Subject: Small tracked robot for looking into buildings

Hello,

Our search teams need to look into rooms, cellars and yards before anyone goes in. We want a small tracked scout robot that one person carries and throws through a window or over a wall. It then drives on, sends pictures by radio and comes back. We expect to need 100 a year.

With everything folded it must fit a pouch of 380 x 300 x 135 mm, and weigh no more than 3.5 kg. A throw goes about 5 m, and the robot may fall 3 m onto hard ground. It can land either way up and must get itself back onto its right side.

On the ground it should do at least 7 km/h and climb a 120 mm kerb. The operator must see ahead, behind and to both sides, in the dark too, and must be able to look straight up and straight down in front. The radio has to reach 500 m in the open. We need two hours of normal use on a charge.

Our lamps and sensors clamp to MIL-STD-1913 rails (21.2 mm wide, slots 5.23 mm wide at 10.01 mm pitch). The robot must carry up to 3 kg of them on top, also over the kerb. It is thrown without them.

It works outdoors from -20 to 50 °C, in rain, dust and mud.

The robots will be built by a small precision machining shop. At this number it can't carry large mould tools, though small simple ones are acceptable. One fitter puts each robot together with hand tools, and must be able to change a battery or a track the same way.

Regards

**Design reasoning**

## What the throw and the kerb ask for

- **Fall:** 3.5 kg from 3 m brings 3.5 x 9.81 x 3 = 103 J.
- **Throw:** 5 m at 45 degrees means 5 m/s forward at touchdown. The belts would spin the wheels to 5 / 0.056 = 89 rad/s, nearly twice what the motors reach.
- **Kerb:** I take 4 kg of robot and 3 kg of load, 69 N, with the weight midway between the axles.
- **Either way up:** the belts must stand beyond the hull, rails included, above and below.

## Fitting it into the pouch

| Question | Option | At the brief's limits | Result |
|---|---|---|---|
| Climbing 120 mm | Tracks alone, 380 x 135 mm (r = 67.5, axles L = 245 apart) | r(1 - cos θ) + (L/2 - r tan θ) sin θ peaks at 59 mm, near 44° | Tips back |
| | Tracks and swinging arms | Arms prop the robot until its weight is over the edge | Chosen |
| Arm drive | A motor for each arm, in line | 2 x (82 + 18.5 of shaft) = 201 mm; a robot 300 mm wide has 166 between its side frames | Doesn't fit |
| | One motor, one through shaft | 82 + 18.5 = 100.5 mm | Chosen |
| Track motors | Wholly inside the hull, in line | 2 x 79 + 32 for the rear camera between them = 190 mm, against the same 166 | Doesn't fit |
| | Gearheads reaching into the rear wheels | Leaves 40 mm between the motors for the 32 mm rear camera | Chosen |
| Landing | Stiff wheels on 2 mm of rubber | 26 J / 2 mm = 13 kN a wheel | Over four times the 2.9 kN that the main wheel bearing is rated for |
| | Wheels with folding spokes | 22 J in 12.6 mm is 1.7 kN on average | Chosen |

The tracks are stock double-sided HTD 8M timing belts, 800 mm long and 30 wide, so they need no tool. On 44-tooth wheels they set the axles 224 mm apart and make the robot 344 mm long and 120 high. The rail tops lie 8.2 mm inside the belts. With 36-tooth wheels the rails would stand outside them.

Across, the hull takes 148 mm. Each side adds inner plate, belt, cover and flipper, which brings the width to 270 mm.

## Landing on plastic spokes

The four polyurethane wheels have twelve swept spokes each, 6.5 x 13 mm. I estimate that they take 88 J together. Each wheel runs on two bearings on a 7075 carrier, so landing loads bypass the gearhead.

The pod rims would touch the ground after 4.6 mm and stop the wheels working. So each cover floats 8 mm up, down and forward on four polyurethane posts, the inner plate's rim is a thin HDPE cone, and the belt's skids fold on bowed legs. Together with the wheels that makes about 107 J.

## Drives that slip before they break

**Tracks.** Each side has a 40 W, 21:1 gear motor.
- Speed: 440 rpm gives 46.1 rad/s x 56 mm = 2.6 m/s, or 9.3 km/h.
- Torque: hauling the whole loaded weight over an edge takes 69 / 2 x 0.056 = 1.9 N m a side. The drive gives 0.8 rated and 2 peak.
- Protection: a dry phenolic friction plate between drive dog and wheel slips at about 3 N m (estimated 2.2 wet, 4 at most).

**Flippers.** With the belts' front on a 120 mm kerb, the flipper axis is 180 mm up and the tip's centre 24 mm. A 222 mm arm then reaches √(222² - 156²) = 158 mm back, past the weight at 112 mm.
- Needed: 69 N x 0.112 m = 7.7 N m. A load whose centre is 50 mm above the rails raises the common centre by 44 mm, which makes up to 69 x √(0.112² + 0.044²) = 8.3 N m with the nose up.
- Given: 20 W through 150:1 and an 18:50 gear pair, 7 N m rated and 9.5 peak. Lifting with full load is short-time work.
- Protection: a toothed clutch under six disc springs lets go at an estimated 11.3 to 13.6 N m. That puts up to 13.6 x 18 / 50 = 4.9 N m on the gearhead, and the tracks' clutches up to 4 on theirs; the maker must confirm both.
- Shaft: at 13.6 N m the 10 mm waist sees 16T/πd³ = 69 MPa, low for plain 7075. The clip's groove is as thin; its notch, the pin's hole and the key seats have yet to be checked for fatigue.

**Camera tilt.** The camera and cradle weigh under 40 g, within 10 mm of the axis: 0.004 N m. The micro servo is rated at 0.06 and swings 90 degrees each way.

## A hull that stays shut

Two 6 mm side frames and two bulkheads form the skeleton. Deck and floor squeeze 1.5 mm foam to 1 mm against stops. Lip seals close the turning shafts. The motor carrier slides on an O-ring while a jack screw tensions the belt.

The tail is plastic because both antennas sit inside it, and aluminium would screen them.

## Materials and processes at 100 a year

| Pieces | Material | Process | What it asks of the shape |
|---|---|---|---|
| Frames, bulkheads, deck, rails, motor bracket, cradle | 6061 | Milled | Pockets with corner radii |
| Floor | 7075 | Milled | A grid of ribs against stones |
| Carriers, dogs, flipper shaft and hubs, tilt pivot | 7075 | Turned, some milling | Round seats on one axis |
| Nose, tail, pod cores, battery tray and lid, saddle, camera mount | PA12 | Powder printed | Print gaps, reamed or insert-fitted holes |
| Wheels, skids, cover posts | TPU, 65 D | Moulded | Small simple tools |
| Covers, flippers | PA6 | Milled | Work from two faces |
| Inner plates | HDPE | Milled | Thin conical rim |
| Clutch gear, disc, pinion | 42CrMo4 | Turned, cut, hardened | Rounded roots |
| Friction plates | Phenolic laminate | Milled | Flat, two ears |
| Windows | PC | Cut; front one formed hot, rear one milled | Even thickness where formed |
| Gaskets, pads | Foam | Cut | Flat outlines |
| Boards | FR4 | Etched, reflowed | Plugs near the edges |

**Bought:** belts, gear motors, servo, four cameras with lamps, bearings, seals, springs, encoder, battery, radio, antennas, switch and socket.

## Wires past endless joints

No cable runs through a joint that turns endlessly. Each side camera's lead enters the hull through a 13 mm port. The tilting camera's wires hang in a loop below it, and an eye on its mount takes their pull. The tail button switches the supply and so cuts all drives.

## Building and mending it

1. Fit the posts and left shaft carrier to the left frame. Add the flipper shaft with its clutch, then bulkheads, flipper motor and tray.
2. Close with the right frame, then fit the track drives.
3. Add tail, camera mount and nose.
4. Fit pod cores, wheels, dogs and belts. With the carrier forward, slip the belt on, then tension and clamp it through the spokes.
5. Slide each cover aft so that its hooks pass behind the dog's flange, then fit the flippers.
6. Fit boards, radio and battery, then floor and deck.

A battery change means six floor screws and four lid screws. A belt change means taking off the flipper and cover and easing the motor carrier forward.

## Check against the brief

- **Pouch:** met, 344 x 270 x 120 mm in 380 x 300 x 135.
- **3.5 kg:** missed. The pieces add up to an estimated 4.0 kg. No single piece can give up 0.5 kg, so I ask the buyer whether 4.0 kg, and what the fall adds, will do.
- **3 m fall:** missed. Flat on the tracks, 107 / (4.0 x 9.81) = 2.7 m. On one end two wheels take 44 J, 1.1 m at best. Nose first, the covers bear on the flippers' hubs after about 5 mm, before the spokes have used their 12.6 mm. On its back the rails touch after 8.2 mm, at an estimated 1.2 m. On its side the flippers' hubs pass the blow to the carriers; what height that bears isn't shown and has to be worked out. Nose, tail and sides need elastic bumpers that meet the ground before hubs and rails do, so that each of these landings takes at least 4.0 x 9.81 x 3 = 118 J. Their reach has to be worked out within the pouch's size and proved by drops flat, on each end and side and on the back; they add weight and may hinder the belts at the kerb or the view ahead and behind.
- **5 m throw:** missed on one end or on its back. At 45 degrees the robot rises 5 / 4 = 1.25 m above the hand, over the 1.1 and 1.2 m that these landings bear, so the bumpers must serve here too. The track clutches rest on handbook friction and are to be tested.
- **Righting itself:** to be tested. Torque suffices: 39 N x 0.112 m = 4.4 N m of the rated 7.
- **7 km/h:** met, 9.3 km/h at the battery's nominal 14.4 V and 9.3 x 12 / 14.4 = 7.7 km/h at 12 V, near the end of a charge. That leaves a tenth to spare, which is needed because load slows a motor by as many rpm at 12 V as at 14.4 V. A winding for 380 rpm would give 8.0 km/h, but only 8.0 x 12 / 14.4 = 6.7 at 12 V. The faster one takes about 16% more current for the same torque.
- **120 mm kerb, also loaded:** to be tested. The flippers' reach and peak torque suffice for a load centred on the rails, but hauling over the edge takes 1.9 of the tracks' 2 N m before any loss in the belts. So the track drives need more peak torque, and clutches that hold it wet. The battery gives 12 A, so both tracks have peak torque only up to 61% duty.
- **3 kg on the rails:** met for carrying, 29 N on eight M4 screws; lifting it exceeds the flippers' rated torque, 8.3 N m against 7. Unless the motor's heating proves to allow that, it must be a stronger one.
- **View:** met with the arms folded or well clear: four cameras with lamps, shown one at a time, the front one tilting 90 degrees each way. An arm hides a side view while it swings past. Whether the tilting camera's wires stay out of the picture when it looks straight down is to be tested, as is how far the lamps light a dark room.
- **Two hours:** 14.4 V x 3.5 Ah / 25 W = 2.0 h with no reserve. The 25 W is an estimate; to be tested. A cold or aged pack gives less, so it must grow or the draw fall.
- **500 m radio:** to be tested.
- **-20 to 50 °C, rain, dust and mud:** to be tested. Charging is limited to 0 to 45 °C. Polyurethane stiffens in the cold and softens in heat, so the landing sums have to be redone for both.
- **Rails:** met, standard profile 21.2 mm wide, with 5.23 mm slots at 10.01 mm pitch.
- **100 a year, simple tools:** met; wheels, skids and posts need small moulds, and the front window a former.
- **Hand tools:** met for changing a battery or a track. Assembly also needs a hand press for bearings, seals, the track clutches' circlips and rail nuts, and a hot tip for the inserts; the buyer must say whether these count as hand tools.

The model that follows doesn't have the bumpers or the other changes named above yet. Release waits for them, for the sums and tests named above and for the buyer's answer.

design.py (build123d, millimetres) builds the pieces and their assembly, and ends with product, the parts list, where each made piece names the folder of its shop programs. Its other words: bodies: what moves as one, the first standing still; joins: how the copies of a body hold; joints: a tree, each at 0 in the pose drawn; flexible: thin and springy; couples: gears, screws, belts and cables; rolls: how it runs on the floor; cables: drawn only; order: each copy with the way it comes from, and how far; show: about six seconds of the product at work; along: threaded on before the wire is fixed; carries: the load of its use; yearly: how many are made in a year; spec: the ratings, loads, sizes and flows of such a product; drives: what moves each axis; tools: tool points with their payload; tolerances: datums, sizes and fits that matter, by piece. Part 1 of 4:

FILE: design.py
"""Throwable tracked scout robot: a hull between two track pods, two flippers on the front axle and four cameras."""
import math

from build123d import *

# x runs across the hull to the robot's left, y from nose to tail. Heights of the hull's pieces count from the axle line.
# Pieces of the two sides are drawn with x toward the tail and z outward.

# Tracks: double-sided HTD 8M belts, 800 long and 30 wide, on 44-tooth wheels
BELT_PITCH, BELT_TEETH, BELT_W = 8, 100, 30
BELT_LAND, BELT_TOOTH_H = 0.686, 3.38
BELT_FLANK = [(2.9, 0), (2.37, 1.56)]  # half width and height, at the root and where the round crown begins
WHEEL_TEETH = 44
PITCH_R = WHEEL_TEETH * BELT_PITCH / math.tau
WHEELBASE = (BELT_TEETH - WHEEL_TEETH) * BELT_PITCH / 2
AXLE = WHEELBASE / 2
AXLE_Z = PITCH_R + BELT_LAND + BELT_TOOTH_H
TRACK_X = 101

# Hull
HULL_X, HULL_Z = 74, 42.5
NOSE_Y, TAIL_Y, END_BEVEL, END_ROUND = -158.5, 155.5, 25, 3
DECK_FRONT, DECK_REAR, DECK_T = -110, 106, 2
GASKET_T, GASKET_GAP, LIP_W, SHELL_T = 1.5, 1, 6, 2.4  # closed-cell foam, squeezed by a third
LID_STOP, SEAT_RUNOUT = (8, 2.6), 5.5  # stops beside each screw, as high as the gap
LIP_FOOT = (30, 5.5)  # each lip of nose and tail rests on its bulkhead: width, and reach beyond the lip
FRAME_Z, SEAT_Z = HULL_Z - SHELL_T, HULL_Z - DECK_T - GASKET_GAP
FRAME_T, FRAME_WEB, POCKET_R = 6, 1.1, 3.3
FRAME_X = HULL_X - FRAME_T
SHELL_X, EDGE_SCREW_X, EDGE_THREAD = HULL_X - 0.1, 70.6, 7.3
DECK_SCREW_Y, NOSE_SCREW_Y = (-98, -6, 92), -115
RIB_T, RIB_H, RIB_X, END_RIB_T = 1.2, 5.5, 62.5, 2.5  # ribs inside deck and floor
LID_ROWS, LID_EDGE = (-95.5, -62, -28, -2, 24, 50, 91.5), 66.5  # lines of the ribs between the pockets
DECK_COLUMNS, DECK_SIDE_ROWS, DECK_SKIN = (-45.5, -15, 15, 45.5), ((-95.5, -57), (-44.5, -18, 9), (38, 67), (80, 91.5)), 0.9
FLOOR_COLUMNS, FLOOR_SKIN, BELLY_SKIN = (-32.5, 0, 32.5), 1, 1.4  # thicker under battery and radio
FRAME_POCKETS = [  # from, to, bottom, top; each also mirrored below the axle line
    (-130, -106, 18.5, 29.5), (-133, -118.5, 18.5, 38), (-58.5, -50.5, -38, 38), (-58.5, -40, -29.5, 29.5), (-58.5, -28.2, -21, 21), (-26.8, -6.6, -31, 31), (-26.8, -9.5, -38, 38), (-39.5, -9.5, 31, 38),
    (-5.4, 44.8, -21, 21), (-5.4, 31, -31, 31), (-2.5, 31, -38, 38), (-2.5, 39.5, 31, 38), (46.2, 79.5, -29.5, 29.5), (50.5, 79.5, -38, 38), (50.5, 87.5, 5.5, 38), (99.5, 130, 24.5, 38), (99.5, 136.5, 24.5, 31.5)]
SIDE_POCKETS = {1: [(-93, -50.5, 26, 38), (-65, -35, -17, 17), (-63.5, -50.5, -38, 38)], -1: [(-83.5, -59.7, -38, 38), (-93, -59.7, 18.5, 38)]}  # left and right
FRAME_END_POCKETS = [(-130.5, -153.5, 38), (137.7, 151, 29)]  # wide side, narrow side, half height
FRAME_RELIEF = (46, 31, 3)  # a cross behind the motor carrier's land: length, width, depth
PRINT_GAP = 0.2
CLEAR = {2: 2.4, 2.5: 2.9, 3: 3.4, 4: 4.5}  # clearance holes
SINK = {2: 4.48, 2.5: 5.6, 3: 6.72, 5: 11.2}  # countersinks for ISO 7046 and ISO 10642 heads
INSERT_D, INSERT_L, CLINCH_HOLE = 4, 5, 5.4  # M3 heat-set inserts, M4 clinch nuts

# Nose
WINDOW_Y, WINDOW_R, WINDOW_X, PANE_T = -121, 42.5, 36.5, 2
GUARD_R, GUARD_T, GUARD_ROUND, GUARD_BLEND, BROW_Z, LEDGE_W = 45, 2.5, 0.7, 1.5, 44, 3
BEAD_W, BEAD_H, GUARD_RUNOUT, BOND = 1.2, 0.9, 6, 0.1  # a bead frames the pane inside each guard
PANE_X = WINDOW_X - BEAD_W
GUARD_ARCH, GUARD_ARCH_T = ((-149, 19), (-142, 26), (-127, 33), (-113, SEAT_Z - SHELL_T)), 4.7  # the inner edge of a rib behind each guard, and its thickness
ARCH_GAP = 2  # the servo's arm keeps clear of the rib
SPEAKER_AT, SPEAKER_D, SPEAKER_H, MIC_AT, MIC_D, MIC_H = (-53, -122), 20, 4, (46, -122), 6, 2.7

# Tail
REAR_WINDOW, REAR_WINDOW_R, PANE_LAP, PANE_FLANGE = (59, 25), 4, 2.5, 1.6
RECESS_X, RECESS_Y, RECESS_TOP, RECESS_STEP, RECESS_ROUND = 54.5, 131, -17.5, (3.5, 1), 0.8
PANEL_X, PANEL_Z, PANEL_THREAD = 39, -28.5, 16
PANEL_NUT_T, BUTTON_L, BUTTON_TRAVEL, SOCKET_L, ANTENNA_X = 2.5, 19, 2, 17, 35
CAP_EYE = (7, -4.5)  # for the lanyard of the socket's cap
TAIL_SCREWS = [(146, 11), (146, -11)]
VENT_AT, VENT_D = (0, 119), 3

# Rails: MIL-STD-1913 dovetail and slots; 19 wide at 1.43 and 4.17 under the top, and a straight neck down to 9.4
RAIL_X, RAIL_Y, RAIL_L = 51, 0.5, 157
RAIL_SECTION = [(7.8, 0), (7.8, 3.53), (10.6, 6.33), (10.6, 6.87), (8.07, 9.4)]
RAIL_H = RAIL_SECTION[-1][1]
RAIL_SLOT_W, RAIL_SLOT_DEPTH, RAIL_PITCH, RAIL_SLOTS = 5.23, 3, 10.01, 13
RAIL_SCREW_Y, RAIL_BORE, RAIL_SEAT = (-51.3, 14.5, 31.3, 73), 10, 3.5
RAIL_NOSE, RAIL_HEEL, RAIL_CORNER = 3, 1.5, 2.5
RAIL_HOLLOWS, RAIL_HOLLOW = ((-75, -58), (-44.5, 7.5), (38, 66)), (12, 5)  # from and to; wide and deep

# Pods
POD_R, POD_RIM = 55.5, 1
PLATE_T, PLATE_WEB, PLATE_HOLLOW = 11.5, 1.8, 43.3  # radius of the hollow's floor: the rim is an even cone, which folds in a landing
PLATE_WINDOWS = [(-69, 30, 72), (0, 60, 76), (-5, 158, 41), (64, 20, 76)]  # place, length, height
PLATE_WINDOW_R, PLATE_BORE, PLATE_HOLE, ACCESS_D = 5.5, 47.5, 3.8, 7.5
PLATE_OPENING = (110, 60, 48.6)  # the motor carrier slides in it: place, length, height
COVER_X, COVER_T, COVER_WEB, COVER_SLOPE, COVER_BLEND = 116.4, 8.5, 3.6, 30, 4
COVER_STEPS = ((44, COVER_T - COVER_WEB), (47, 3.1), (50, 1.4))  # radius and depth: 2.4 of wall stay under the bevel
COVER_SKIN, COVER_LAND, COVER_POCKET_R, COVER_POCKET_FROM = 2, 0.6, 41.5, -78  # thinner between the grooves, but not under the bevel
COVER_SCREWS = [(y, z) for y in (-45, 45) for z in (-35, 35)]
COVER_BORE, COVER_SEAT, COVER_BOSS = 6, 3.2, 11
COVER_GROOVE, COVER_GROOVE_W, COVER_MID_W, COVER_GROOVE_DEPTH = ((-AXLE, 36.5), (AXLE, 22)), 6.8, 8.8, 1.8
SIDE_WINDOW, SIDE_WINDOW_BEVEL = ((-21.5, 17.5), (25.5, 14.5)), 2  # centre and radius of each end

# The rims meet the ground after 4.6 of wheel travel. So each cover stands on four polyurethane posts, and gives way by 8 more, up, down and forward, at about 600 N.
# Nose first it bears on the flipper's hub instead, and spares the window guards
COVER_FLOAT, HUB_GAP = 8, 0.5
POST_L, POST_END, POST_WAIST, POST_HOLE, POST_INSERT_L, POST_PLAY = COVER_X - HULL_X, (11, 5), 7, 13, 8, 0.4
HOOK_L, HOOK_WALL = 18, 3  # two hooks inside the cover hold its rear end on the drive dog's flange, inward and outward

# Flippers
FLIPPER_X, FLIPPER_T, FLIPPER_ANGLE = 125.5, 9.5, 65.5
FLIPPER_L = 222
FLIPPER_ENDS = ((0, 40), (FLIPPER_L, 24))  # centre and radius
FLIPPER_BEVEL, FLIPPER_SLOT = 6, ((89, 19), (136, 15.5))
FLIPPER_GROOVE_W, FLIPPER_GROOVE_DEPTH = 12, 3
FLIPPER_RINGS, FLIPPER_HOLE = ((0, 28.5, 16), (FLIPPER_L, 12.5, 0.3)), 6  # centre, radius of the ring and of the boss in it

# Carriers
CARRIER_BEARING, WHEEL_BEARING, PINION_BEARING, SHAFT_BEARING = (30, 37, 4), (30, 42, 7), (12, 21, 5), (12, 24, 6)  # bore, outside, width
SEAL, MOTOR_SEAL, SHAFT_BUSH = (12, 22, 5), (6, 12, 4), (12, 14, 9, 20, 1, 0.8)  # bore, outside, width; a bush's flange, its thickness and the lead-in
CARRIER_SPIGOT, CARRIER_FLANGE, CARRIER_LIP, CARRIER_NECK = (30, 3), (46, 2), (51, 3.2), 32
CARRIER_SEAT, WHEEL_SEAT, CARRIER_L, CARRIER_WALL, CARRIER_BORE = 13, 24.5, 35.5, 10.5, 26.4
CARRIER_PCD, SEAL_SEAT, SEAL_SHOULDER, MOTOR_SEAL_SEAT = 39, 26.5, 8, 30.6
MOTOR_RECESS, BUSH_RECESS = (13.8, 26.2, 7.5), (19.4, 25.8, 7)  # in the nose, for the motor's screws and the dog's spring, or to save mass: inside, outside, depth
SHAFT_SEAT, SHAFT_SHOULDER = 4, (22.6, 2)  # the left carrier holds a bearing beside the clutch gear; the seal passes its shoulder
CARRIER_SCREWS = [(u * CARRIER_PCD / 8**0.5, v * CARRIER_PCD / 8**0.5) for u in (-1, 1) for v in (-1, 1)]
CIRCLIP, CIRCLIP_LUG, CIRCLIP_GAP = (28.6, 1.5, 3.5), (4, 5, 2), 4.2  # DIN 471 30: groove, thickness, width at the back; width, height and hole of a lug
LEAD_IN, END_PLAY, SHAFT_END_PLAY = 0.4, 0.1, 0.2

# Belt tension: the motor carrier slides on an O-ring, and the cone of a jack screw in a V-notch of its flange drives it aft
TENSION = (-1.8, 1.2)  # from the drawn place: forward to fit the belt, aft to take it up
SLIDE, SLIDE_R, SLIDE_WAIST, SLIDE_PITCH = 52, 4, 48, 40  # a square flange, whose upper and lower lip keep the inner plate on
SLIDE_SCREWS = [(u * SLIDE_PITCH / 2, v * SLIDE_PITCH / 2) for u in (-1, 1) for v in (-1, 1)]
O_RING, O_GROOVE = (39, 1.5), (2, 1.15)  # bore and cord; wide and deep
JACK_D, JACK_AT, NOTCH_AT = 5, 27.7, 22.3  # the screw and the notch's apex, ahead of the axle
JACK_TOP = CARRIER_LIP[1] + SINK[JACK_D] / 2 - (JACK_AT - NOTCH_AT) / 2**0.5

# Wheels of 65 D polyurethane: the swept spokes fold at under 3 kN, which the bearings bear, and take 22 J a wheel in 12.6 of travel.
# With skids, posts and the inner plates' rims that is 107 J, a flat landing from 2.7 m at 4.0 kg. On one end only two wheels work, which is good for about 1 m
WHEEL_X, WHEEL_W, WHEEL_RIM_W, WHEEL_RIM_R = HULL_X + CARRIER_SEAT, 28, 18, 49.6
WHEEL_GROOVE_R, WHEEL_GROOVE_DEPTH, WHEEL_TIP_ROUND = 2.65, 3.65, 0.9
WHEEL_HUB_D, WHEEL_NECK_D, WHEEL_SHOULDERS, WHEEL_PRESS, WHEEL_BEAD = 48, 43.5, (35, 39), 0.4, 0.5
SPOKES, SPOKE_T, SPOKE_W, SPOKE_ROUND = 12, 6.5, 13, 1
SPOKE_LINE = ((23.5, 0), (37, 8), (50, 10))  # radius and angle of root, middle and tip
SPOKE_Z, SPOKE_START = (WHEEL_W - SPOKE_W) / 2, 19

# Drive dogs: a long hub for the key, a collar for the friction plate, and a flange for the cover's hooks. Pushed in, a dog slides on its shaft and stops on the carrier
DOG_COLLAR, DOG_NECK, DOG_FLOAT = (30, 2, 1), 11, 0.2  # the collar's diameter, and its thickness at the neck and at the rim
DOG_HUB, DOG_FLANGE, DOG_WASHER = (12, 3.9), (33, 1.8), (2.7, 8, 0.8)  # diameter and reach into the carrier; diameter and thickness; bore, outside, thickness
DOG_X = HULL_X + CARRIER_L + DOG_FLOAT
DOG_L = COVER_X + COVER_T - COVER_WEB - DOG_FLOAT - DOG_X

# Track clutches: a disc spring presses the friction plate, whose two ears lie in the wheel's slots, on the dog's collar.
# It is fitted dry, holds the drive's peak torque, and slips to spare the gearhead when the robot lands with forward speed
FRICTION_T, FRICTION_BORE, FRICTION_RELIEF = 3, 12.2, (26, 1)  # only the ring outside the relief rubs: diameter and depth
EAR_W, EAR_BLEND, EAR_PLAY = 9, 4.2, 0.1
DOG_SPRING_FITTED, DOG_SHIM = 0.9, (12.1, 18, 0.5)  # DIN 2093 C 25 in stainless steel, 1.6 high when free; DIN 988
DOG_CIRCLIP, DOG_CIRCLIP_LUG, DOG_CIRCLIP_GAP = (11.5, 1, 1.8), (3.4, 3.3, 1.7), 3.3  # DIN 471 12
DOG_CIRCLIP_Z = -DOG_SPRING_FITTED - DOG_SHIM[2] - DOG_CIRCLIP[1]

# Gear motors
MOTOR_D, MOTOR_L, ENCODER_L, MOTOR_SHAFT, MOTOR_PILOT, MOTOR_PCD = 26, 44, 7, 6, (13, 1.5), 20
MOTOR_SCREWS = [(u * MOTOR_PCD / 8**0.5, v * MOTOR_PCD / 8**0.5) for u in (-1, 1) for v in (-1, 1)]
TRACK_GEARBOX_L, TRACK_SHAFT_L, TRACK_RATIO = 28, 19, 21
FLIPPER_GEARBOX_L, FLIPPER_SHAFT_L, FLIPPER_RATIO = 38, 18.5, 150
MOTOR_KEY_W, MOTOR_KEYWAY, SHAFT_COLLAR = 2, 4.1, 8  # DIN 6885
DOG_KEY, DOG_KEY_DEPTH, DOG_KEY_AT, DOG_THREAD = (12, MOTOR_KEY_W, MOTOR_KEY_W), 1.2, 12.7, 7.5  # 83 MPa on the key's flank at 2 N m
TRACK_MOTOR_X = HULL_X + CARRIER_L - CARRIER_WALL

# Flipper shaft, hubs and slip clutch
SHAFT_D, SHAFT_PLAY, SHAFT_X, SHAFT_THREAD = 12, 0.04, 129, 9
SHAFT_BAR, SHAFT_SHOULDER_X = 12.5, 43
SHAFT_WAIST, WAIST_X, WAIST_RAMP = 10, (-56, 40), 3  # thinner where it carries torque only
KEY, KEY_X, KEY_DEPTH, KEYWAY = (12, 4, 4), 122, 2.5, 7.9  # DIN 6885 A
HUB_X = HULL_X + CARRIER_L + SHAFT_BUSH[4] + SHAFT_END_PLAY  # a landing on the side goes from the hub through the bush's flange into the carrier
HUB_D, HUB_FLANGE, HUB_PCD, HUB_SCREWS, HUB_THREAD = 19, (36, 4), 28, 6, 7.6
END_WASHER = (3.2, 16, 1.5)
FLIPPER_SEAT = SHAFT_X + END_WASHER[2] + 0.2 - FLIPPER_X
MODULE, GEAR_TEETH, PINION_TEETH, BACKLASH = 1, 50, 18, 0.08
GEAR_X, GEAR_W, GEAR_RECESS = 54, 6, (18, 43, 3.4)  # inside, outside, depth
DISC_D, DISC_T, DISC_BOSS, DISC_L, PIN_D, PIN_Z = 33, 2.5, 18, 10.5, 4, 6.5
DISC_ARM, DISC_ARM_R = 11, 4.2  # the disc is cut to a cross, with a tooth on each arm
# Packed with MoS2 grease (friction 0.06 to 0.10), the clutch starts to lift at 10.5 to 12.6 N m, above the drive's peak, and lets go at 11.3 to 13.6
CLUTCH_FLANK, CLUTCH_RING, CLUTCH_SLOT = 45, 27, (12.5, 17.5)  # slope of the flanks; the teeth stand outside this diameter; ends of the slots
CLUTCH_TOOTH_H, CLUTCH_TOOTH_TOP, CLUTCH_SLOT_DEPTH, CLUTCH_RELIEF, QUENCH_R = 1.2, 0.5, 1.15, 0.05, 0.5
CLUTCH_RUN = 1 / math.tan(math.radians(CLUTCH_FLANK))
DISC_X = GEAR_X + GEAR_W + CLUTCH_TOOTH_H + CLUTCH_TOOTH_TOP / 2 / CLUTCH_RUN - CLUTCH_SLOT_DEPTH
SPRING, SPRING_FITTED, SPRINGS = (12.2, 25, 0.7), 1.1, 6  # DIN 2093 C 25, 1.6 high when free; 545 N fitted, 593 N on the teeth's crests
SHIM, CLIP = (12.1, 18, 1), (10, 20, 1.2)
SHIM_X = GEAR_X - SPRINGS * SPRING_FITTED - SHIM[2]
PINION_X, PINION_HUB, PINION_W, PINION_RELIEF = 46.5, (14, 5), 9, 8.6
PINION_BEARING_X, PINION_SEAT, PINION_PLAY = FRAME_X - 0.3, 5, 0.02  # the pinion's outer end runs in the frame
FLIPPER_MOTOR_X, FLIPPER_MOTOR_Y = 42, -AXLE + MODULE * (GEAR_TEETH + PINION_TEETH) / 2
BRACKET_T, BRACKET_FROM, BRACKET_TO, BRACKET_LEG = 3.5, -14, 14, (18, 26)
BRACKET_Z, BRACKET_EYE = sum(BRACKET_LEG) / 2, (3, 10.5, 12)  # a hole through both legs: place, height, diameter
BRACKET_SCREWS = [(u, v * BRACKET_Z) for u in (-4, 10) for v in (-1, 1)]
BRACKET_DOWELS, DOWEL_L, DOWEL_SUNK, DOWEL_HOLE, BRACKET_THREAD = [(3, v * BRACKET_Z) for v in (-1, 1)], 10, 4.5, 5.2, 8
DOWEL_PRESS, DOWEL_SLIP = 2.98, 3.02  # the dowels are pressed into the bracket and slide into the frame
RING, RING_X = (22, 7), 59.5
READER_SCREWS = [(-88, 8), (-88, -8)]
SADDLE_X, SADDLE_W, SADDLE_WALL, SADDLE_FOOT = -20, 8, 2.5, 6  # round the far end of the flipper motor

# Bulkheads
BULKHEAD_Y, BULKHEAD_T, BULKHEAD_WEB, BULKHEAD_Z, BULKHEAD_BAR, BULKHEAD_PANEL = (-101, 94.5), 5, 1, 34, 26, 36
REGISTER, REGISTER_PLAY, REGISTER_TOOL, HORN_LEAD = 1, 0.15, 2, 0.3  # the four horns stand this deep in the frames; bulkheads and frames are faced on both sides
BULKHEAD_SCREW_Z, BULKHEAD_THREAD = (BULKHEAD_Z + BULKHEAD_BAR) / 2, 7
BULKHEAD_SCREWS = [(y, v * BULKHEAD_SCREW_Z) for y in BULKHEAD_Y for v in (-1, 1)]
MOUNT_SCREWS = [(x, z) for x in (-28, 28) for z in (-28, 28)]
SADDLE_SCREWS, MOUNT_PEGS, PEG = [(SADDLE_X, z) for z in (-28, 28)], [(16, -28), (16, 28)], (3, 3)
EARTH_AT, TAG = (MOUNT_SCREWS[-1][0], BULKHEAD_Y[1] - BULKHEAD_T / 2, MOUNT_SCREWS[-1][1]), (6, 10, 0.6)

# Cameras: 32 mm boards with M12 lenses and two clusters of 5 mm LEDs
CAMERA, CAMERA_T, CAMERA_PITCH, LENS_D, LENS_H = 32, 1.2, 28, 14, 18.5
CAMERA_HOLES = [(u * CAMERA_PITCH / 2, v * CAMERA_PITCH / 2) for u in (-1, 1) for v in (-1, 1)]
LED_X, LED_PITCH, LED_FOOT, CAMERA_PLUG = 13.1, 5.4, 7, (3, -12.5)
TILT_Y, CRADLE_SEAT, CRADLE_BACK, CRADLE_BOSS, CRADLE_NOTCH = -138.5, 8.2, 2, (3.8, 1.5), (20, 2.5)
CHEEK_R, CHEEK_X = 10, (20, 26)
HORN_D, HORN_T, HORN_L, HORN_PITCH, CHEEK_HOLE, PIVOT_BORE = 18, 2, 6, 13, 4.2, 3.5
SERVO_X, SERVO_EARS, SERVO_MID, SERVO_CASE = -43.3, 27.8, -5.3, (22.8, 12.2)
MOUNT_ARM_X, MOUNT_SEAT_X, MOUNT_PAD, MOUNT_BAR = (29.1, 32.1), (-40.8, -36.8), 5.5, 3
HORN_WAY = (8, 1.7)  # a channel in the servo's arm, through which the cradle comes in
MOUNT_ROOF, MOUNT_ROOT = (14, 2), (34.5, -131)  # reach and thickness of roof and floor; the bush's arm is this thick as far as here
SERVO_BOSS_L, EYE_AT, EYE = 6.3, (38.7, -108.5, -21), (6.4, 5.6)
BUSH, PIVOT_CLIP = (6, 8, 4, 12, 1, 0.5), (5, 11, 0.7)  # bore, outside, length, flange, its thickness, lead-in; groove, outside, thickness
STANDOFF_L = 12
SIDE_CAMERA_X = 96

# Pod cores
CORE_X = HULL_X + PLATE_WEB
CORE_L = COVER_X + COVER_T - COVER_WEB - CORE_X
CORE_ROOM, CORE_CORNER, CORE_WALL = (80, 36), 5, 1.5
PANE_SIZE = [size + 2 * PANE_LAP for size in CORE_ROOM]
CORE_SCREWS = [(y, z) for y in (-35.5, 35.5) for z in (-25.5, 25.5)]
CORE_PILOTS, CORE_PILOT = CORE_SCREWS[::3], (7, 1)  # two columns reach through the inner plate into the frame
COLUMN_D, COLUMN_L, COLUMN_COLLAR, COLUMN_WEB = 6.5, 33, (9, 1.6), 2.5  # each screw runs through a column, on which a skid sits between two collars
PORT_Y, PORT, PORT_HOLE, PORT_GASKET_T, PORT_GASKET_GAP = 24, (13, 16, 22), 16.5, 3, 2  # bore, spigot and shoulder; the camera's lead passes with its plugs on
PANE_GASKET_T, PANE_GASKET_GAP = 2, 1.35  # closed-cell foam, adhesive on both faces, squeezed by a third

# Skids of 65 D polyurethane: they carry the belt over the edge of a stair, and their legs fold at about 550 N in a landing
SKID_Z, SKID_W, SKID_T, SKID_FLAT, SKID_TIP, SKID_ROUND = 51.6, 10, 2.8, 44, (52, 2), 0.8  # the tip's place, and how far it is turned in
SKID_LEGS = [((35, 30), (32.5, 40), 38), ((31.5, 27), (20, 37), 12)]  # foot, knee, and the place under the blade
SKID_FORK, SKID_MOUTH = 11, 5.6

# Battery tray, boards and radio
BATTERY, BATTERY_Y, BATTERY_Z, PAD_T, PAD_GAP = (76, 69, 19.5), 9, -25, 2, 1.4
BAY_X, BAY_Y, BAY_Z = BATTERY[0] / 2 + 0.5, BATTERY[1] / 2 + 0.5, BATTERY_Z - PAD_GAP
TRAY_Z, TRAY_T, TRAY_BEAM, TRAY_FLANGE, TRAY_Y = BATTERY_Z + BATTERY[2] + PAD_GAP, 1.6, 3, (8, 3), (-58, 82)
TRAY_SCREWS, TRAY_PILOT = [(BATTERY_Y + v * (BAY_Y + TRAY_BEAM / 2), -8) for v in (-1, 1)], (9, 1.2)
TRAY_LAND, TRAY_SEAT = 12, (7, 2.7)  # a round land in the frame, and the counterbore in it
TRAY_GUSSET = (32, 2.4)  # from each boss along the case's wall, against a landing on nose or tail: length and thickness
TRAY_ARCH = ((-9, -20), 16, 5)  # place and width, and the collar round it
CASE_SCREWS, CASE_EAR, BOSS_D = [(u * BATTERY[0] / 4, BATTERY_Y + v * (BAY_Y + 4.5)) for u in (-1, 1) for v in (-1, 1)], 5, 7.5
BOARD, BOARD_R, BOARD_T, BOARD_Z, BOARD_HOLES = (112, 68), 3, 1.6, 4, [(x, y) for x in (-52, 52) for y in (-30, 30)]
POWER_BOARD_Y, PROCESSOR_BOARD_Y, PLUG_H, SIDE_PLUG_X = -24, 48, 5, 50
BOARD_CLAMPS = [(0, POWER_BOARD_Y + (k - 0.5) * (PROCESSOR_BOARD_Y - POWER_BOARD_Y)) for k in range(3)]  # flanged heads hold the middle of each long edge
RADIO, RADIO_Y, RADIO_EAR, RADIO_PAD, RADIO_GAP = (60, 32, 9), 69, 1.5, (40, 18, 3), 2.5
RADIO_Z, RADIO_SCREWS = BELLY_SKIN - HULL_Z + RADIO_GAP + RADIO[2], [(-34, 10), (34, -10)]
POWER_PLUGS = {"battery": (47, -13), "thermistor": (46.5, -22.3), "socket": (41, -28), "button": (41, 29), "link": (0, 27), "right motor": (-36, -27), "flipper motor": (-10, -27), "left motor": (16, -27)}
PROCESSOR_PLUGS = {"link": (0, -26), "front camera": (26, -28), "microphone": (40, -28), "servo": (-25, -28), "angle": (-38, -28), "left camera": (SIDE_PLUG_X, -8), "left encoder": (SIDE_PLUG_X, 12),
                   "right camera": (-SIDE_PLUG_X, -8), "speaker": (-SIDE_PLUG_X, 4), "right encoder": (-SIDE_PLUG_X, 16), "rear camera": (0, 28), "radio": (-22, 28), "debug": (22, 16), "earth": (14, 29)}

MIN = (Align.CENTER, Align.CENTER, Align.MIN)
MAX = (Align.CENTER, Align.CENTER, Align.MAX)
SUB = Mode.SUBTRACT


def level(z):
    return Plane.XY.offset(z)


def taper_slot(first, second, grow=0, z=0):
    """Two circles on the x axis, each (centre, radius), and the tangents between them."""
    (x0, r0), (x1, r1) = (first[0], first[1] + grow), (second[0], second[1] + grow)
    lean = math.asin((r0 - r1) / (x1 - x0))
    (a, b), (c, d) = [(x + r * math.sin(lean), r * math.cos(lean)) for x, r in ((x0, r0), (x1, r1))]
    with BuildSketch(level(z)) as slot:
        with BuildLine():
            ThreePointArc((a, b), (x0 - r0, 0), (a, -b))
            Line((a, -b), (c, -d))
            ThreePointArc((c, -d), (x1 + r1, 0), (c, d))
            Line((c, d), (a, b))
        make_face()
    return slot.sketch


def pod_outline(radius, z=0):
    return taper_slot((-AXLE, radius), (AXLE, radius), z=z)


def hull_outline(inset, plane, ends=0):
    """The hull's eight-sided side view, shrunk by inset all round and by ends at nose and tail."""
    front, rear, top, cut = NOSE_Y + inset + ends, TAIL_Y - inset - ends, HULL_Z - inset, END_BEVEL - inset * (2 - 2**0.5)
    with BuildSketch(plane) as outline:
        with Locations(((front + rear) / 2, 0)):
            Rectangle(rear - front, 2 * top)
        chamfer(outline.vertices(), cut)
        fillet(outline.vertices(), END_ROUND)
    return outline.sketch


def block(x, y, z, mode=Mode.ADD):
    """A box between two values on each axis, in the part that is being built."""
    with Locations((min(x), min(y), min(z))):
        Box(abs(x[1] - x[0]), abs(y[1] - y[0]), abs(z[1] - z[0]), align=Align.MIN, mode=mode)


def rounds(places, d, z0, z1, mode=Mode.ADD, plane=Plane.XY):
    """Bosses or holes of diameter d, from z0 to z1 over the plane."""
    with Locations(*[plane.location * Pos(u, v, min(z0, z1)) for u, v in places]):
        Cylinder(d / 2, abs(z1 - z0), align=MIN, mode=mode)


def sinks(places, size, z, plane=Plane.XY, down=True):
    """Countersinks whose mouths lie at z over the plane."""
    with Locations(*[plane.location * Pos(u, v, z) * Rot(0 if down else 180, 0, 0) for u, v in places]):
        Cone(size / 2, SINK[size] / 2, (SINK[size] - size) / 2, align=MAX, mode=SUB)


def section(points):
    """Half a turned section, as (radius, z) corners."""
    with BuildSketch(Plane.XZ) as half:
        Polygon(*points, align=None)
    return half.sketch


O, FRONT, REAR = [(0, 0)], [(-AXLE, 0)], [(AXLE, 0)]
SIDEWAYS = Plane.YZ  # looks along x; places are (y, z)
LENGTHWAYS = Plane.XZ  # looks along -y; places are (x, z)


# ---------------------------------------------------------------- outside
def belt_point(s, h):
    """The point s along the pitch line from the top of the front wheel, and h outside it."""
    half_loop = BELT_TEETH * BELT_PITCH / 2
    way, s = (1 if s % (2 * half_loop) < half_loop else -1), s % half_loop
    turn = max(s - WHEELBASE, 0) / PITCH_R
    return way * (min(s, WHEELBASE) - AXLE + (PITCH_R + h) * math.sin(turn)), way * (PITCH_R + h) * math.cos(turn)


def belt_face(way):
    """The toothed outline of the belt's outside (1) or inside (-1)."""
    (root, _), (crown, rise) = BELT_FLANK
    tooth = [(-root, 0), (-crown, rise), (0, BELT_TOOTH_H), (crown, rise), (root, 0), (BELT_PITCH / 2, 0), (BELT_PITCH - root, 0)]
    edges = []
    for k in range(BELT_TEETH):
        p = [belt_point((k + 0.5) * BELT_PITCH + u, way * (BELT_LAND + h)) for u, h in tooth]
        straight = abs(p[4][1] - p[6][1]) < 1e-6 and abs(p[4][1] - p[5][1]) < 1e-6
        land = Edge.make_line(p[4], p[6]) if straight else Edge.make_three_point_arc(*p[4:])
        edges += [Edge.make_line(p[0], p[1]), Edge.make_three_point_arc(*p[1:4]), Edge.make_line(p[3], p[4]), land]
    return Wire(edges)


def make_track():
    loop = Face(belt_face(1), [belt_face(-1)])
    with BuildPart() as track:
        extrude(loop, amount=BELT_W, dir=(0, 0, 1))
    return track.part


def make_flipper():
    (root, tip), face, depth = FLIPPER_ENDS, FLIPPER_T, FLIPPER_GROOVE_DEPTH
    bevel, floor = FLIPPER_BEVEL * math.tan(math.radians(COVER_SLOPE)), face - depth
    with BuildPart() as flipper:
        extrude(taper_slot(root, tip), amount=face - bevel)
        extrude(taper_slot(root, tip, z=face - bevel), amount=bevel, taper=90 - COVER_SLOPE)
        with BuildSketch(Plane.YZ):  # the long groove
            w = FLIPPER_GROOVE_W / 2
            Polygon((-w, face), (depth - w, floor), (w - depth, floor), (w, face), align=None)
        extrude(amount=FLIPPER_L, mode=SUB)
        for x, ring, boss in FLIPPER_RINGS:
            with Locations((x, 0, floor)):
                Cone(ring - depth, ring, depth, align=MIN, mode=SUB)
                Cone(boss + depth, boss, depth, align=MIN)
        extrude(taper_slot(*FLIPPER_SLOT), amount=face, mode=SUB)  # uncovers the side camera when the arm is folded
        extrude(taper_slot(*FLIPPER_SLOT, grow=depth, z=face), amount=-depth, taper=45, mode=SUB)
        rounds(O, FLIPPER_HOLE, 0, face, SUB)
        seat = [(0, 0), (HUB_D / 2 + LEAD_IN, 0), (HUB_D / 2, LEAD_IN), (HUB_D / 2, FLIPPER_SEAT), (0, FLIPPER_SEAT)]  # for the hub and its washer
        revolve(section(seat), Axis.Z, mode=SUB)
        rounds(hub_screws(), 3, 0, HUB_THREAD, SUB)
    return flipper.part


def hub_screws():
    return [tuple(p.position)[:2] for p in PolarLocations(HUB_PCD / 2, HUB_SCREWS).local_locations]


def hook_sizes():
    """Half the width between the hooks' lips and between their walls, and the height of the slot behind the lips."""
    return DOG_NECK / 2 + COVER_FLOAT, DOG_FLANGE[0] / 2 + COVER_FLOAT, DOG_FLANGE[1] + 2 * DOG_FLOAT


def hub_opening():
    """Close ahead of the hub's flange, and wide on its other three sides; behind the flipper's root."""
    ahead, wide = HUB_FLANGE[0] / 2 + HUB_GAP, HUB_FLANGE[0] / 2 + COVER_FLOAT
    with BuildSketch() as opening:
        with Locations(((wide - ahead) / 2 - AXLE, 0)):
            RectangleRounded(wide + ahead, 2 * wide, ahead)
    return opening.sketch


def make_pod_cover():
    face, depth, inside, (_, slot, high) = COVER_T, COVER_GROOVE_DEPTH, COVER_T - COVER_WEB, hook_sizes()
    with BuildPart() as cover:
        extrude(pod_outline(POD_R), amount=POD_RIM)
        extrude(pod_outline(POD_R, POD_RIM), amount=face - POD_RIM, taper=90 - COVER_SLOPE)
        fillet(cover.edges().group_by(Axis.Z)[-1], COVER_BLEND)
        extrude(taper_slot(*COVER_GROOVE, z=face), amount=-depth, taper=45, mode=SUB)  # a groove that repeats the flipper's outline
        extrude(taper_slot(*COVER_GROOVE, grow=depth - COVER_GROOVE_W, z=face - depth), amount=depth, taper=45)
        extrude(pod_outline(COVER_MID_W / 2, face), amount=-depth, taper=45, mode=SUB)
        for radius, deep in COVER_STEPS:
            extrude(cover_hollow(radius), amount=deep, mode=SUB)
        extrude(cover_pockets(), amount=face - COVER_SKIN, mode=SUB)
        extrude(taper_slot(*SIDE_WINDOW), amount=face, mode=SUB)
        extrude(taper_slot(*SIDE_WINDOW, grow=SIDE_WINDOW_BEVEL, z=face), amount=-SIDE_WINDOW_BEVEL, taper=45, mode=SUB)
        extrude(hub_opening(), amount=face, mode=SUB)
        rounds(REAR, COVER_BORE, inside, face, SUB)
        block((AXLE - HOOK_L, AXLE + HOOK_L), (-slot, slot), (inside - high, inside), SUB)
        rounds(COVER_SCREWS, CLEAR[3], 0, face, SUB)
        rounds(COVER_SCREWS, COVER_BORE, COVER_SEAT, face, SUB)
    return cover.part


def cover_hollow(radius):
    throat, slot, _ = hook_sizes()
    with BuildSketch() as hollow:
        SlotCenterToCenter(WHEELBASE, 2 * radius)
        for y, z in COVER_SCREWS:
            with Locations((y, math.copysign(abs(z) + 10, z))):
                SlotCenterToCenter(20, COVER_BOSS, rotation=90, mode=SUB)
        fillet([v for v in hollow.vertices() if abs(abs(v.Y) - radius) < 0.01 and abs(v.X) < AXLE - 1], 4.5)
        with Locations((AXLE, 0)), GridLocations(0, throat + slot + HOOK_WALL, 1, 2):
            Rectangle(HOOK_L, slot + HOOK_WALL - throat, mode=SUB)
    return hollow.sketch


def cover_pockets():
    """The web stays thick behind the grooves, behind the pane, round the hub's opening and across the hooks."""
    with BuildSketch() as pockets:
        add(taper_slot(*COVER_GROOVE, grow=-COVER_GROOVE_W - COVER_LAND))
        Rectangle(2 * COVER_SCREWS[-1][0], 2 * POD_R, mode=SUB)
        add(pod_outline(COVER_MID_W / 2 + COVER_LAND), mode=SUB)
        with Locations((AXLE - DOG_FLANGE[0] / 2, 0)):
            Rectangle(AXLE, 2 * POD_R, align=(Align.MIN, Align.CENTER), mode=SUB)
        add(pod_outline(COVER_POCKET_R) - taper_slot(*COVER_GROOVE, grow=COVER_LAND))
        with GridLocations(2 * COVER_SCREWS[-1][0], 0, 2, 1):
            Rectangle(COVER_BOSS + 4, 2 * POD_R, mode=SUB)
        with Locations((COVER_POCKET_FROM, 0)):
            Rectangle(AXLE, 2 * POD_R, align=(Align.MAX, Align.CENTER), mode=SUB)
        with Locations((AXLE, 0)):
            Rectangle(HOOK_L + 4, 2 * POD_R, mode=SUB)
        fillet(vertices(), POCKET_R)
    return pockets.sketch


def make_cover_post():
    """The same at both ends, each with an insert."""
    (end, high), length = POST_END, POST_L
    with BuildPart() as post:
        with BuildSketch(Plane.XZ):
            with BuildLine():
                Polyline((end / 2, high), (end / 2, 0), (0, 0), (0, length), (end / 2, length), (end / 2, length - high))
                ThreePointArc((end / 2, length - high), (POST_WAIST / 2, length / 2), (end / 2, high))
            make_face()
        revolve(axis=Axis.Z)
        for z in (0, length - POST_HOLE):
            rounds(O, INSERT_D, z, z + POST_HOLE, SUB)
    return post.part


def make_inner_plate():
    bevel = PLATE_T - POD_RIM
    with BuildPart() as plate:
        extrude(pod_outline(POD_R, bevel), amount=POD_RIM)
        extrude(pod_outline(POD_R, bevel), amount=-bevel, taper=45)
        extrude(pod_outline(PLATE_HOLLOW + PLATE_T - PLATE_WEB, PLATE_T), amount=PLATE_WEB - PLATE_T, taper=45, mode=SUB)
        with BuildSketch():
            for y, length, height in PLATE_WINDOWS:
                with Locations((y, 0)):
                    RectangleRounded(length, height, PLATE_WINDOW_R)
            with Locations((PLATE_OPENING[0], 0)):
                RectangleRounded(*PLATE_OPENING[1:], POCKET_R)
        extrude(amount=PLATE_WEB, mode=SUB)
        rounds(FRONT, PLATE_BORE, 0, PLATE_WEB, SUB)
        rounds(CORE_SCREWS, PLATE_HOLE, 0, PLATE_WEB, SUB)
        rounds(CORE_PILOTS, CORE_PILOT[0], 0, PLATE_WEB, SUB)
        rounds(COVER_SCREWS, POST_END[0] + POST_PLAY, 0, PLATE_WEB, SUB)
        rounds(access_holes(), ACCESS_D, 0, PLATE_WEB, SUB)
    return plate.part


def access_holes():
    """Let the driver reach the screws in the frame behind the inner plate."""
    return BULKHEAD_SCREWS + TAIL_SCREWS + bracket_holes(BRACKET_SCREWS[:2])


def end_shell(seam, way):
    """Nose (way -1) or tail (1): an open-ended shell from the deck's seam on, with a lip under deck and floor."""
    wide = FRAME_X - PRINT_GAP
    with BuildPart() as shell:
        extrude(hull_outline(0, SIDEWAYS), amount=SHELL_X, both=True)
        extrude(hull_outline(SHELL_T, SIDEWAYS), amount=HULL_X, both=True, mode=SUB)
        block((-HULL_X, HULL_X), (seam + way * PRINT_GAP, -way * 200), (-HULL_Z, HULL_Z), SUB)
        for z in (-1, 1):
            block((-wide, wide), (seam - way * LIP_W, seam + way * 3), (z * (SEAT_Z - SHELL_T), z * SEAT_Z))
            block((-wide, wide), (seam + way * PRINT_GAP, seam + way * 3), (z * SEAT_Z, z * FRAME_Z))
            with BuildSketch(SIDEWAYS):  # the foot slides onto the bulkhead and takes the gasket's push
                sole, toe = BULKHEAD_Z + END_PLAY, LIP_W + LIP_FOOT[1]
                foot = [(0, SEAT_Z - 1), (toe, SEAT_Z - 1), (toe, sole + 1), (toe - 1.5, sole), (LIP_W - 1, sole), (0, SEAT_Z - SHELL_T)]
                Polygon(*[(seam - way * y, z * h) for y, h in foot][::way * z], align=None)
            extrude(amount=LIP_FOOT[0] / 2, both=True)
    return shell.part


def dee(radius, back, x):
    """A half round about the front window's axis, carried straight back to y = back."""
    with BuildSketch(SIDEWAYS.offset(x)) as shape:
        with BuildLine():
            ThreePointArc((WINDOW_Y, radius), (WINDOW_Y - radius, 0), (WINDOW_Y, -radius))
            Polyline((WINDOW_Y, -radius), (back, -radius), (back, radius), (WINDOW_Y, radius))
        make_face()
    return shape.sketch


def nose_screws():
    return [(x, NOSE_SCREW_Y) for x in (-EDGE_SCREW_X, EDGE_SCREW_X)]

def guard_blend():
    """The fillet between the left window guard and the shoulder beside it."""
    x = WINDOW_X + GUARD_T
    with BuildPart() as blend:
        extrude(hull_outline(0, SIDEWAYS.offset(x)), amount=2 * GUARD_BLEND)
        block((x - 1, x), (-200, 200), (-POD_R, POD_R))
        fillet([e for e in blend.edges().filter_by_position(Axis.X, x, x) if abs(e.center().Z) < GUARD_R and abs(e.center().Y) < 180], GUARD_BLEND)
        extrude(dee(GUARD_R - GUARD_ROUND, DECK_FRONT - PRINT_GAP, x), amount=GUARD_BLEND + 0.5, mode=Mode.INTERSECT)
    return blend.part


def guard_arch(x):
    """A rib behind each guard leads a blow round to the edges of deck and floor."""
    with BuildSketch(SIDEWAYS.offset(x)) as arch:
        add(hull_outline(SHELL_T / 2, Plane.XY))
        edge = [*GUARD_ARCH, (GUARD_ARCH[-1][0], HULL_Z), (TAIL_Y, HULL_Z)]
        Polygon(*[(y, -z) for y, z in edge], *edge[::-1], align=None, mode=SUB)
    return arch.sketch


def make_nose():
    seam, seat = DECK_FRONT - PRINT_GAP, WINDOW_R - PANE_T - BOND
    shell, room, blend = end_shell(DECK_FRONT, -1), hull_outline(SHELL_T, SIDEWAYS), guard_blend()
    with BuildPart() as nose:
        for x in (-WINDOW_X - GUARD_T, WINDOW_X):  # window guards
            extrude(dee(GUARD_R, seam, x), amount=GUARD_T)
        fillet([e for e in nose.edges() if e.center().Y < seam - 1 and e.bounding_box().size.X < 0.1], GUARD_ROUND)
        add([blend, blend.mirror(SIDEWAYS)])
        extrude(room, amount=HULL_X, both=True, mode=SUB)
        add(shell)
        block((-WINDOW_X, WINDOW_X), (NOSE_Y - 1, WINDOW_Y), (-HULL_Z, HULL_Z), SUB)
        for z in (-1, 1):  # brows over and under the window
            with BuildSketch(SIDEWAYS):
                Polygon((seam, z * FRAME_Z), (seam, z * BROW_Z), (WINDOW_Y + 3, z * BROW_Z), (WINDOW_Y, z * HULL_Z), (WINDOW_Y, z * FRAME_Z), align=None)
            extrude(amount=WINDOW_X, both=True)
            block((-WINDOW_X, WINDOW_X), (WINDOW_Y - LEDGE_W, seam), (z * (FRAME_Z - SHELL_T), z * FRAME_Z))
        with BuildSketch(SIDEWAYS):  # the guards run out into the brows
            for z in (-1, 1):
                Polygon(*[(seam, z * BROW_Z), (seam, z * GUARD_R), (seam - GUARD_RUNOUT, z * GUARD_R)][::z], align=None)
        extrude(amount=HULL_X, both=True, mode=SUB)
        with BuildSketch(SIDEWAYS.offset(PANE_X - LEDGE_W)) as ledge:  # the pane is bonded on two ledges
            with Locations((WINDOW_Y, 0)):
                Circle(seat)
                Circle(seat - SHELL_T, mode=SUB)
                Rectangle(seat, 2 * seat, align=(Align.MIN, Align.CENTER), mode=SUB)
        for x in (0, LEDGE_W - PANE_X - WINDOW_X - GUARD_T):
            extrude(ledge.sketch.moved(Pos(x, 0, 0)), amount=LEDGE_W + BEAD_W + GUARD_T)
        for x in (-WINDOW_X - GUARD_T / 2, PANE_X):  # each bead closes its ledge against the guard
            extrude(dee(WINDOW_R + BEAD_H, WINDOW_Y + 3, x).cut(dee(seat - 1, seam, x)), amount=BEAD_W + GUARD_T / 2)
        for x in (WINDOW_X, -WINDOW_X - GUARD_ARCH_T):
            extrude(guard_arch(x), amount=GUARD_ARCH_T)
        rounds(nose_screws(), CLEAR[2.5], -HULL_Z, HULL_Z, SUB)
        sinks(nose_screws(), 2.5, HULL_Z)
        sinks(nose_screws(), 2.5, -HULL_Z, down=False)
        for at, d in ((SPEAKER_AT, SPEAKER_D), (MIC_AT, MIC_D)):  # seats and sound ports
            rounds([at], d + 3.4, -FRAME_Z, -FRAME_Z + 1.5)
            rounds([at], d + 0.4, -FRAME_Z, SPEAKER_H - FRAME_Z, SUB)
        ports = [(SPEAKER_AT[0] + u, SPEAKER_AT[1] + v) for u in (-4, 0, 4) for v in (-4, 0, 4)]
        rounds(ports + [MIC_AT], 2, -HULL_Z, -FRAME_Z, SUB)
    return nose.part


def recess_round():
    """What the round on the left edge of the tail's recess takes away."""
    with BuildPart() as shoulder:
        extrude(hull_outline(0, SIDEWAYS.offset(RECESS_X)), amount=SHELL_T)
        fillet(shoulder.faces().sort_by(Axis.X)[0].edges(), RECESS_ROUND)
    with BuildPart() as lip:
        block((RECESS_X - 1, RECESS_X + RECESS_ROUND), (RECESS_Y, TAIL_Y + 1), (-HULL_Z - 1, RECESS_TOP))
        add(shoulder.part, mode=SUB)
    return lip.part


def make_tail():
    shell, skin, lip = end_shell(DECK_REAR, 1), hull_outline(SHELL_T / 2, SIDEWAYS), recess_round()
    wall, (step_h, step) = RECESS_X + SHELL_T, RECESS_STEP
    with BuildPart() as tail:
        block((-wall, wall), (RECESS_Y - SHELL_T, TAIL_Y), (-HULL_Z, RECESS_TOP + PANE_T))
        for x in (-1, 1):  # bosses for the screws through the frames
            for y, z in TAIL_SCREWS:
                block((x * (FRAME_X - 8), x * (FRAME_X - END_PLAY)), (y - 4, TAIL_Y), (z - 4, z + 4))
        extrude(skin, amount=HULL_X, both=True, mode=Mode.INTERSECT)
        add(shell)
        block((-RECESS_X, RECESS_X), (RECESS_Y, TAIL_Y), (-HULL_Z, RECESS_TOP), SUB)
        add([lip, lip.mirror(SIDEWAYS)], mode=SUB)
        with BuildSketch(SIDEWAYS):  # a step over the recess, with a rounded lower edge
            y, z = TAIL_Y - step, RECESS_TOP
            Polygon((y - step_h, z - 1), (TAIL_Y + 1, z - 1), (TAIL_Y + 1, z + step_h), (y, z + step_h), (y, z), (y - step_h, z), align=None)
            fillet(vertices().sort_by_distance((0, y, z)).filter_by(lambda v: abs(v.X - y) + abs(v.Y - z) < 0.01), 2 * RECESS_ROUND)
        extrude(amount=RECESS_X, both=True, mode=SUB)
        with BuildSketch(LENGTHWAYS.offset(-TAIL_Y)):
            RectangleRounded(*REAR_WINDOW, REAR_WINDOW_R)
        extrude(amount=SHELL_T, mode=SUB)
        rounds([(x, PANEL_Z) for x in (-PANEL_X, PANEL_X)], PANEL_THREAD + 0.3, -RECESS_Y, SHELL_T - RECESS_Y, SUB, LENGTHWAYS)
        rounds([VENT_AT], VENT_D, -HULL_Z, -FRAME_Z, SUB)
        for x in (-1, 1):
            rounds(TAIL_SCREWS, INSERT_D, x * (FRAME_X - INSERT_L - 2), x * FRAME_X, SUB, SIDEWAYS)
    return tail.part


def make_front_window():
    with BuildPart() as window:
        with BuildSketch(SIDEWAYS):
            Circle(WINDOW_R)
            Circle(WINDOW_R - PANE_T, mode=SUB)
            Rectangle(WINDOW_R, 2 * WINDOW_R, align=(Align.MIN, Align.CENTER), mode=SUB)
        extrude(amount=PANE_X - PRINT_GAP, both=True)
    return window.part


def make_rear_window():
    with BuildPart() as window:  # a flange behind the wall and a face that stands flush in the opening
        with BuildSketch():
            RectangleRounded(*[size + 2 * PANE_LAP for size in REAR_WINDOW], REAR_WINDOW_R + PANE_LAP)
        extrude(amount=-PANE_FLANGE)
        with BuildSketch():
            RectangleRounded(*[size - 2 * PRINT_GAP for size in REAR_WINDOW], REAR_WINDOW_R - PRINT_GAP)
        extrude(amount=SHELL_T)
    return window.part


def make_side_window():
    with BuildPart() as window:
        with BuildSketch():
            RectangleRounded(*PANE_SIZE, CORE_CORNER + PANE_LAP)
        extrude(amount=PANE_T)
    return window.part


def edge_screws():
    return [(x, y) for x in (-EDGE_SCREW_X, EDGE_SCREW_X) for y in DECK_SCREW_Y]


def rail_screws():
    return [(x, RAIL_Y + y) for x in (-RAIL_X, RAIL_X) for y in RAIL_SCREW_Y]


def cells(xs, ys):
    """What lies between ribs on these lines, each as (x0, x1, y0, y1)."""
    return [(x0 + RIB_T / 2, x1 - RIB_T / 2, y0 + RIB_T / 2, y1 - RIB_T / 2) for x0, x1 in zip(xs, xs[1:]) for y0, y1 in zip(ys, ys[1:])]


def pockets_of(boxes, z=0):
    with BuildSketch(level(z)) as pockets:
        for x0, x1, y0, y1 in boxes:
            with Locations(((x0 + x1) / 2, (y0 + y1) / 2)):
                RectangleRounded(x1 - x0, y1 - y0, POCKET_R)
    return pockets.sketch


def lid_stops():
    """What stands through the gasket's gap: the screws clamp the stops onto the frames."""
    with BuildSketch() as stops:
        with Locations(*edge_screws()):
            SlotOverall(*LID_STOP, rotation=90)
    return stops.sketch


def lid_ribs(bays):
    """The ribs that stand between the bays; the one at each end keeps the cross seam shut."""
    with BuildSketch() as ribs:
        with Locations((0, (LID_ROWS[0] + LID_ROWS[-1]) / 2)):
            Rectangle(2 * RIB_X, LID_ROWS[-1] - LID_ROWS[0] - RIB_T + 2 * END_RIB_T)
        add(pockets_of(bays), mode=SUB)
    return ribs.sketch


def lid(bays, pockets, nuts):
    """Deck or floor, with the gasket's face on z = 0; the pockets are listed by the skin that they leave."""
    with BuildPart() as plate:
        block((-SHELL_X, SHELL_X), (DECK_FRONT, DECK_REAR), (0, DECK_T))
        extrude(lid_ribs(bays), amount=-RIB_H)
        for skin, boxes in pockets.items():
            extrude(pockets_of(boxes), amount=DECK_T - skin, mode=SUB)
        extrude(lid_stops(), amount=-GASKET_GAP)
        rounds(edge_screws(), CLEAR[2.5], -GASKET_GAP, DECK_T, SUB)
        sinks(edge_screws(), 2.5, DECK_T)
        if nuts:
            rounds(nuts, CLINCH_HOLE, 0, DECK_T, SUB)
    return plate.part


def deck_layout():
    """The deck keeps its thickness from each rail nut out to the frame."""
    sides = [box for xs in ((-LID_EDGE, DECK_COLUMNS[0]), (DECK_COLUMNS[-1], LID_EDGE)) for ys in DECK_SIDE_ROWS for box in cells(xs, ys)]
    return cells((-HULL_X, HULL_X), (LID_ROWS[0], LID_ROWS[-1])), {DECK_SKIN: cells(DECK_COLUMNS, LID_ROWS) + sides}, rail_screws()


def make_deck():
    return lid(*deck_layout())


def floor_layout():
    """A grid of ribs against stones and kerbs, with one wide bay for the radio."""
    left, _, right = FLOOR_COLUMNS
    sides = lambda edge: cells((-edge, left), LID_ROWS) + cells((right, edge), LID_ROWS)
    ahead, belly = cells(FLOOR_COLUMNS, LID_ROWS[:3]), cells(FLOOR_COLUMNS, LID_ROWS[2:-1]) + cells((left, right), LID_ROWS[-2:])
    return sides(HULL_X) + ahead + belly, {FLOOR_SKIN: sides(LID_EDGE) + ahead, BELLY_SKIN: belly}, []


def make_floor():
    return lid(*floor_layout())


def rail_outline():
    with BuildSketch() as outline:
        Rectangle(2 * max(x for x, _ in RAIL_SECTION), RAIL_L)
        chamfer(outline.vertices(), RAIL_CORNER)
    return outline.sketch


def make_rail():
    end, seat = RAIL_L / 2, RAIL_SEAT
    with BuildPart() as rail:
        with BuildSketch(LENGTHWAYS):
            Polygon(*RAIL_SECTION, *[(-x, z) for x, z in RAIL_SECTION[::-1]], align=None)
        extrude(amount=end, both=True)
        extrude(rail_outline(), amount=RAIL_H, mode=Mode.INTERSECT)
        with BuildSketch(SIDEWAYS):
            for way, bevel in ((-1, RAIL_NOSE), (1, RAIL_HEEL)):
                Polygon((way * end, RAIL_H - bevel), (way * end, RAIL_H), (way * (end - bevel), RAIL_H), align=None)
            with Locations((0, RAIL_H - RAIL_SLOT_DEPTH / 2)), GridLocations(RAIL_PITCH, 0, RAIL_SLOTS, 1):
                Rectangle(RAIL_SLOT_W, RAIL_SLOT_DEPTH)
        extrude(amount=RAIL_BORE * 2, both=True, mode=SUB)
        screws = [(0, y) for y in RAIL_SCREW_Y]
        rounds(screws, CLEAR[4], 0, seat, SUB)
        rounds(screws, RAIL_BORE, seat, RAIL_H, SUB)
        block((-RAIL_BORE / 2, RAIL_BORE / 2), (RAIL_SCREW_Y[-1], end), (seat, RAIL_H), SUB)
        with BuildSketch():
            for start, stop in RAIL_HOLLOWS:
                with Locations((0, (start + stop) / 2)):
                    SlotOverall(stop - start, RAIL_HOLLOW[0], rotation=90)
        extrude(amount=RAIL_HOLLOW[1], mode=SUB)
    return rail.part


# ---------------------------------------------------------------- hull inside
def bracket_holes(places):
    return [(FLIPPER_MOTOR_Y + u, v) for u, v in places]


def tray_screws(s):
    return [(y, s * z) for y, z in TRAY_SCREWS]


def frame_pockets(s):
    with BuildSketch(level(FRAME_WEB)) as pockets:
        for y0, y1, z0, z1 in FRAME_POCKETS + SIDE_POCKETS[s]:
            with Locations(*{((y0 + y1) / 2, v * (z0 + z1) / 2) for v in (-1, 1)}):
                RectangleRounded(y1 - y0, z1 - z0, POCKET_R)
        with Locations(*tray_screws(s)):
            Circle(TRAY_LAND / 2, mode=SUB)
        fillet([v for v in vertices() for at in tray_screws(s) if abs(math.dist((v.X, v.Y), at) - TRAY_LAND / 2) < 0.01 and abs(v.X - at[0]) < 1], POCKET_R)
        for wide, narrow, top in FRAME_END_POCKETS:
            with BuildSketch(mode=Mode.PRIVATE) as end:
                corners = [(wide, -top), (wide, top), (narrow, top - abs(wide - narrow)), (narrow, abs(wide - narrow) - top)]
                Polygon(*(corners if wide < 0 else corners[::-1]), align=None)
                fillet(end.vertices(), POCKET_R)
            add(end.sketch)
    return pockets.sketch


def travel(width, at=AXLE, way=1):
    """A slot for what slides along the frame with the belt's tension (1), or for what stands still in the carrier (-1)."""
    with BuildSketch() as slot:
        with Locations((at + way * sum(TENSION) / 2, 0)):
            SlotCenterToCenter(TENSION[1] - TENSION[0], width)
    return slot.sketch


def frame_register():
    """The seat of a bulkhead's horn, with room for its corners."""
    wide, high = BULKHEAD_T + REGISTER_PLAY, BULKHEAD_Z - BULKHEAD_BAR + REGISTER_PLAY
    with BuildSketch() as seat:
        Rectangle(wide, high - REGISTER_TOOL)
        with GridLocations(0, high - REGISTER_TOOL - 0.1, 1, 2):
            SlotCenterToCenter(wide, REGISTER_TOOL + 0.1)
    return seat.sketch


def frame_relief():
    long, wide, _ = FRAME_RELIEF
    return pockets_of([(AXLE - a / 2, AXLE + a / 2, -b / 2, b / 2) for a, b in ((long, wide), (wide, long))])


def carrier_screws():
    return [(u - AXLE, v) for u, v in CARRIER_SCREWS] + [(u + AXLE, v) for u, v in SLIDE_SCREWS]
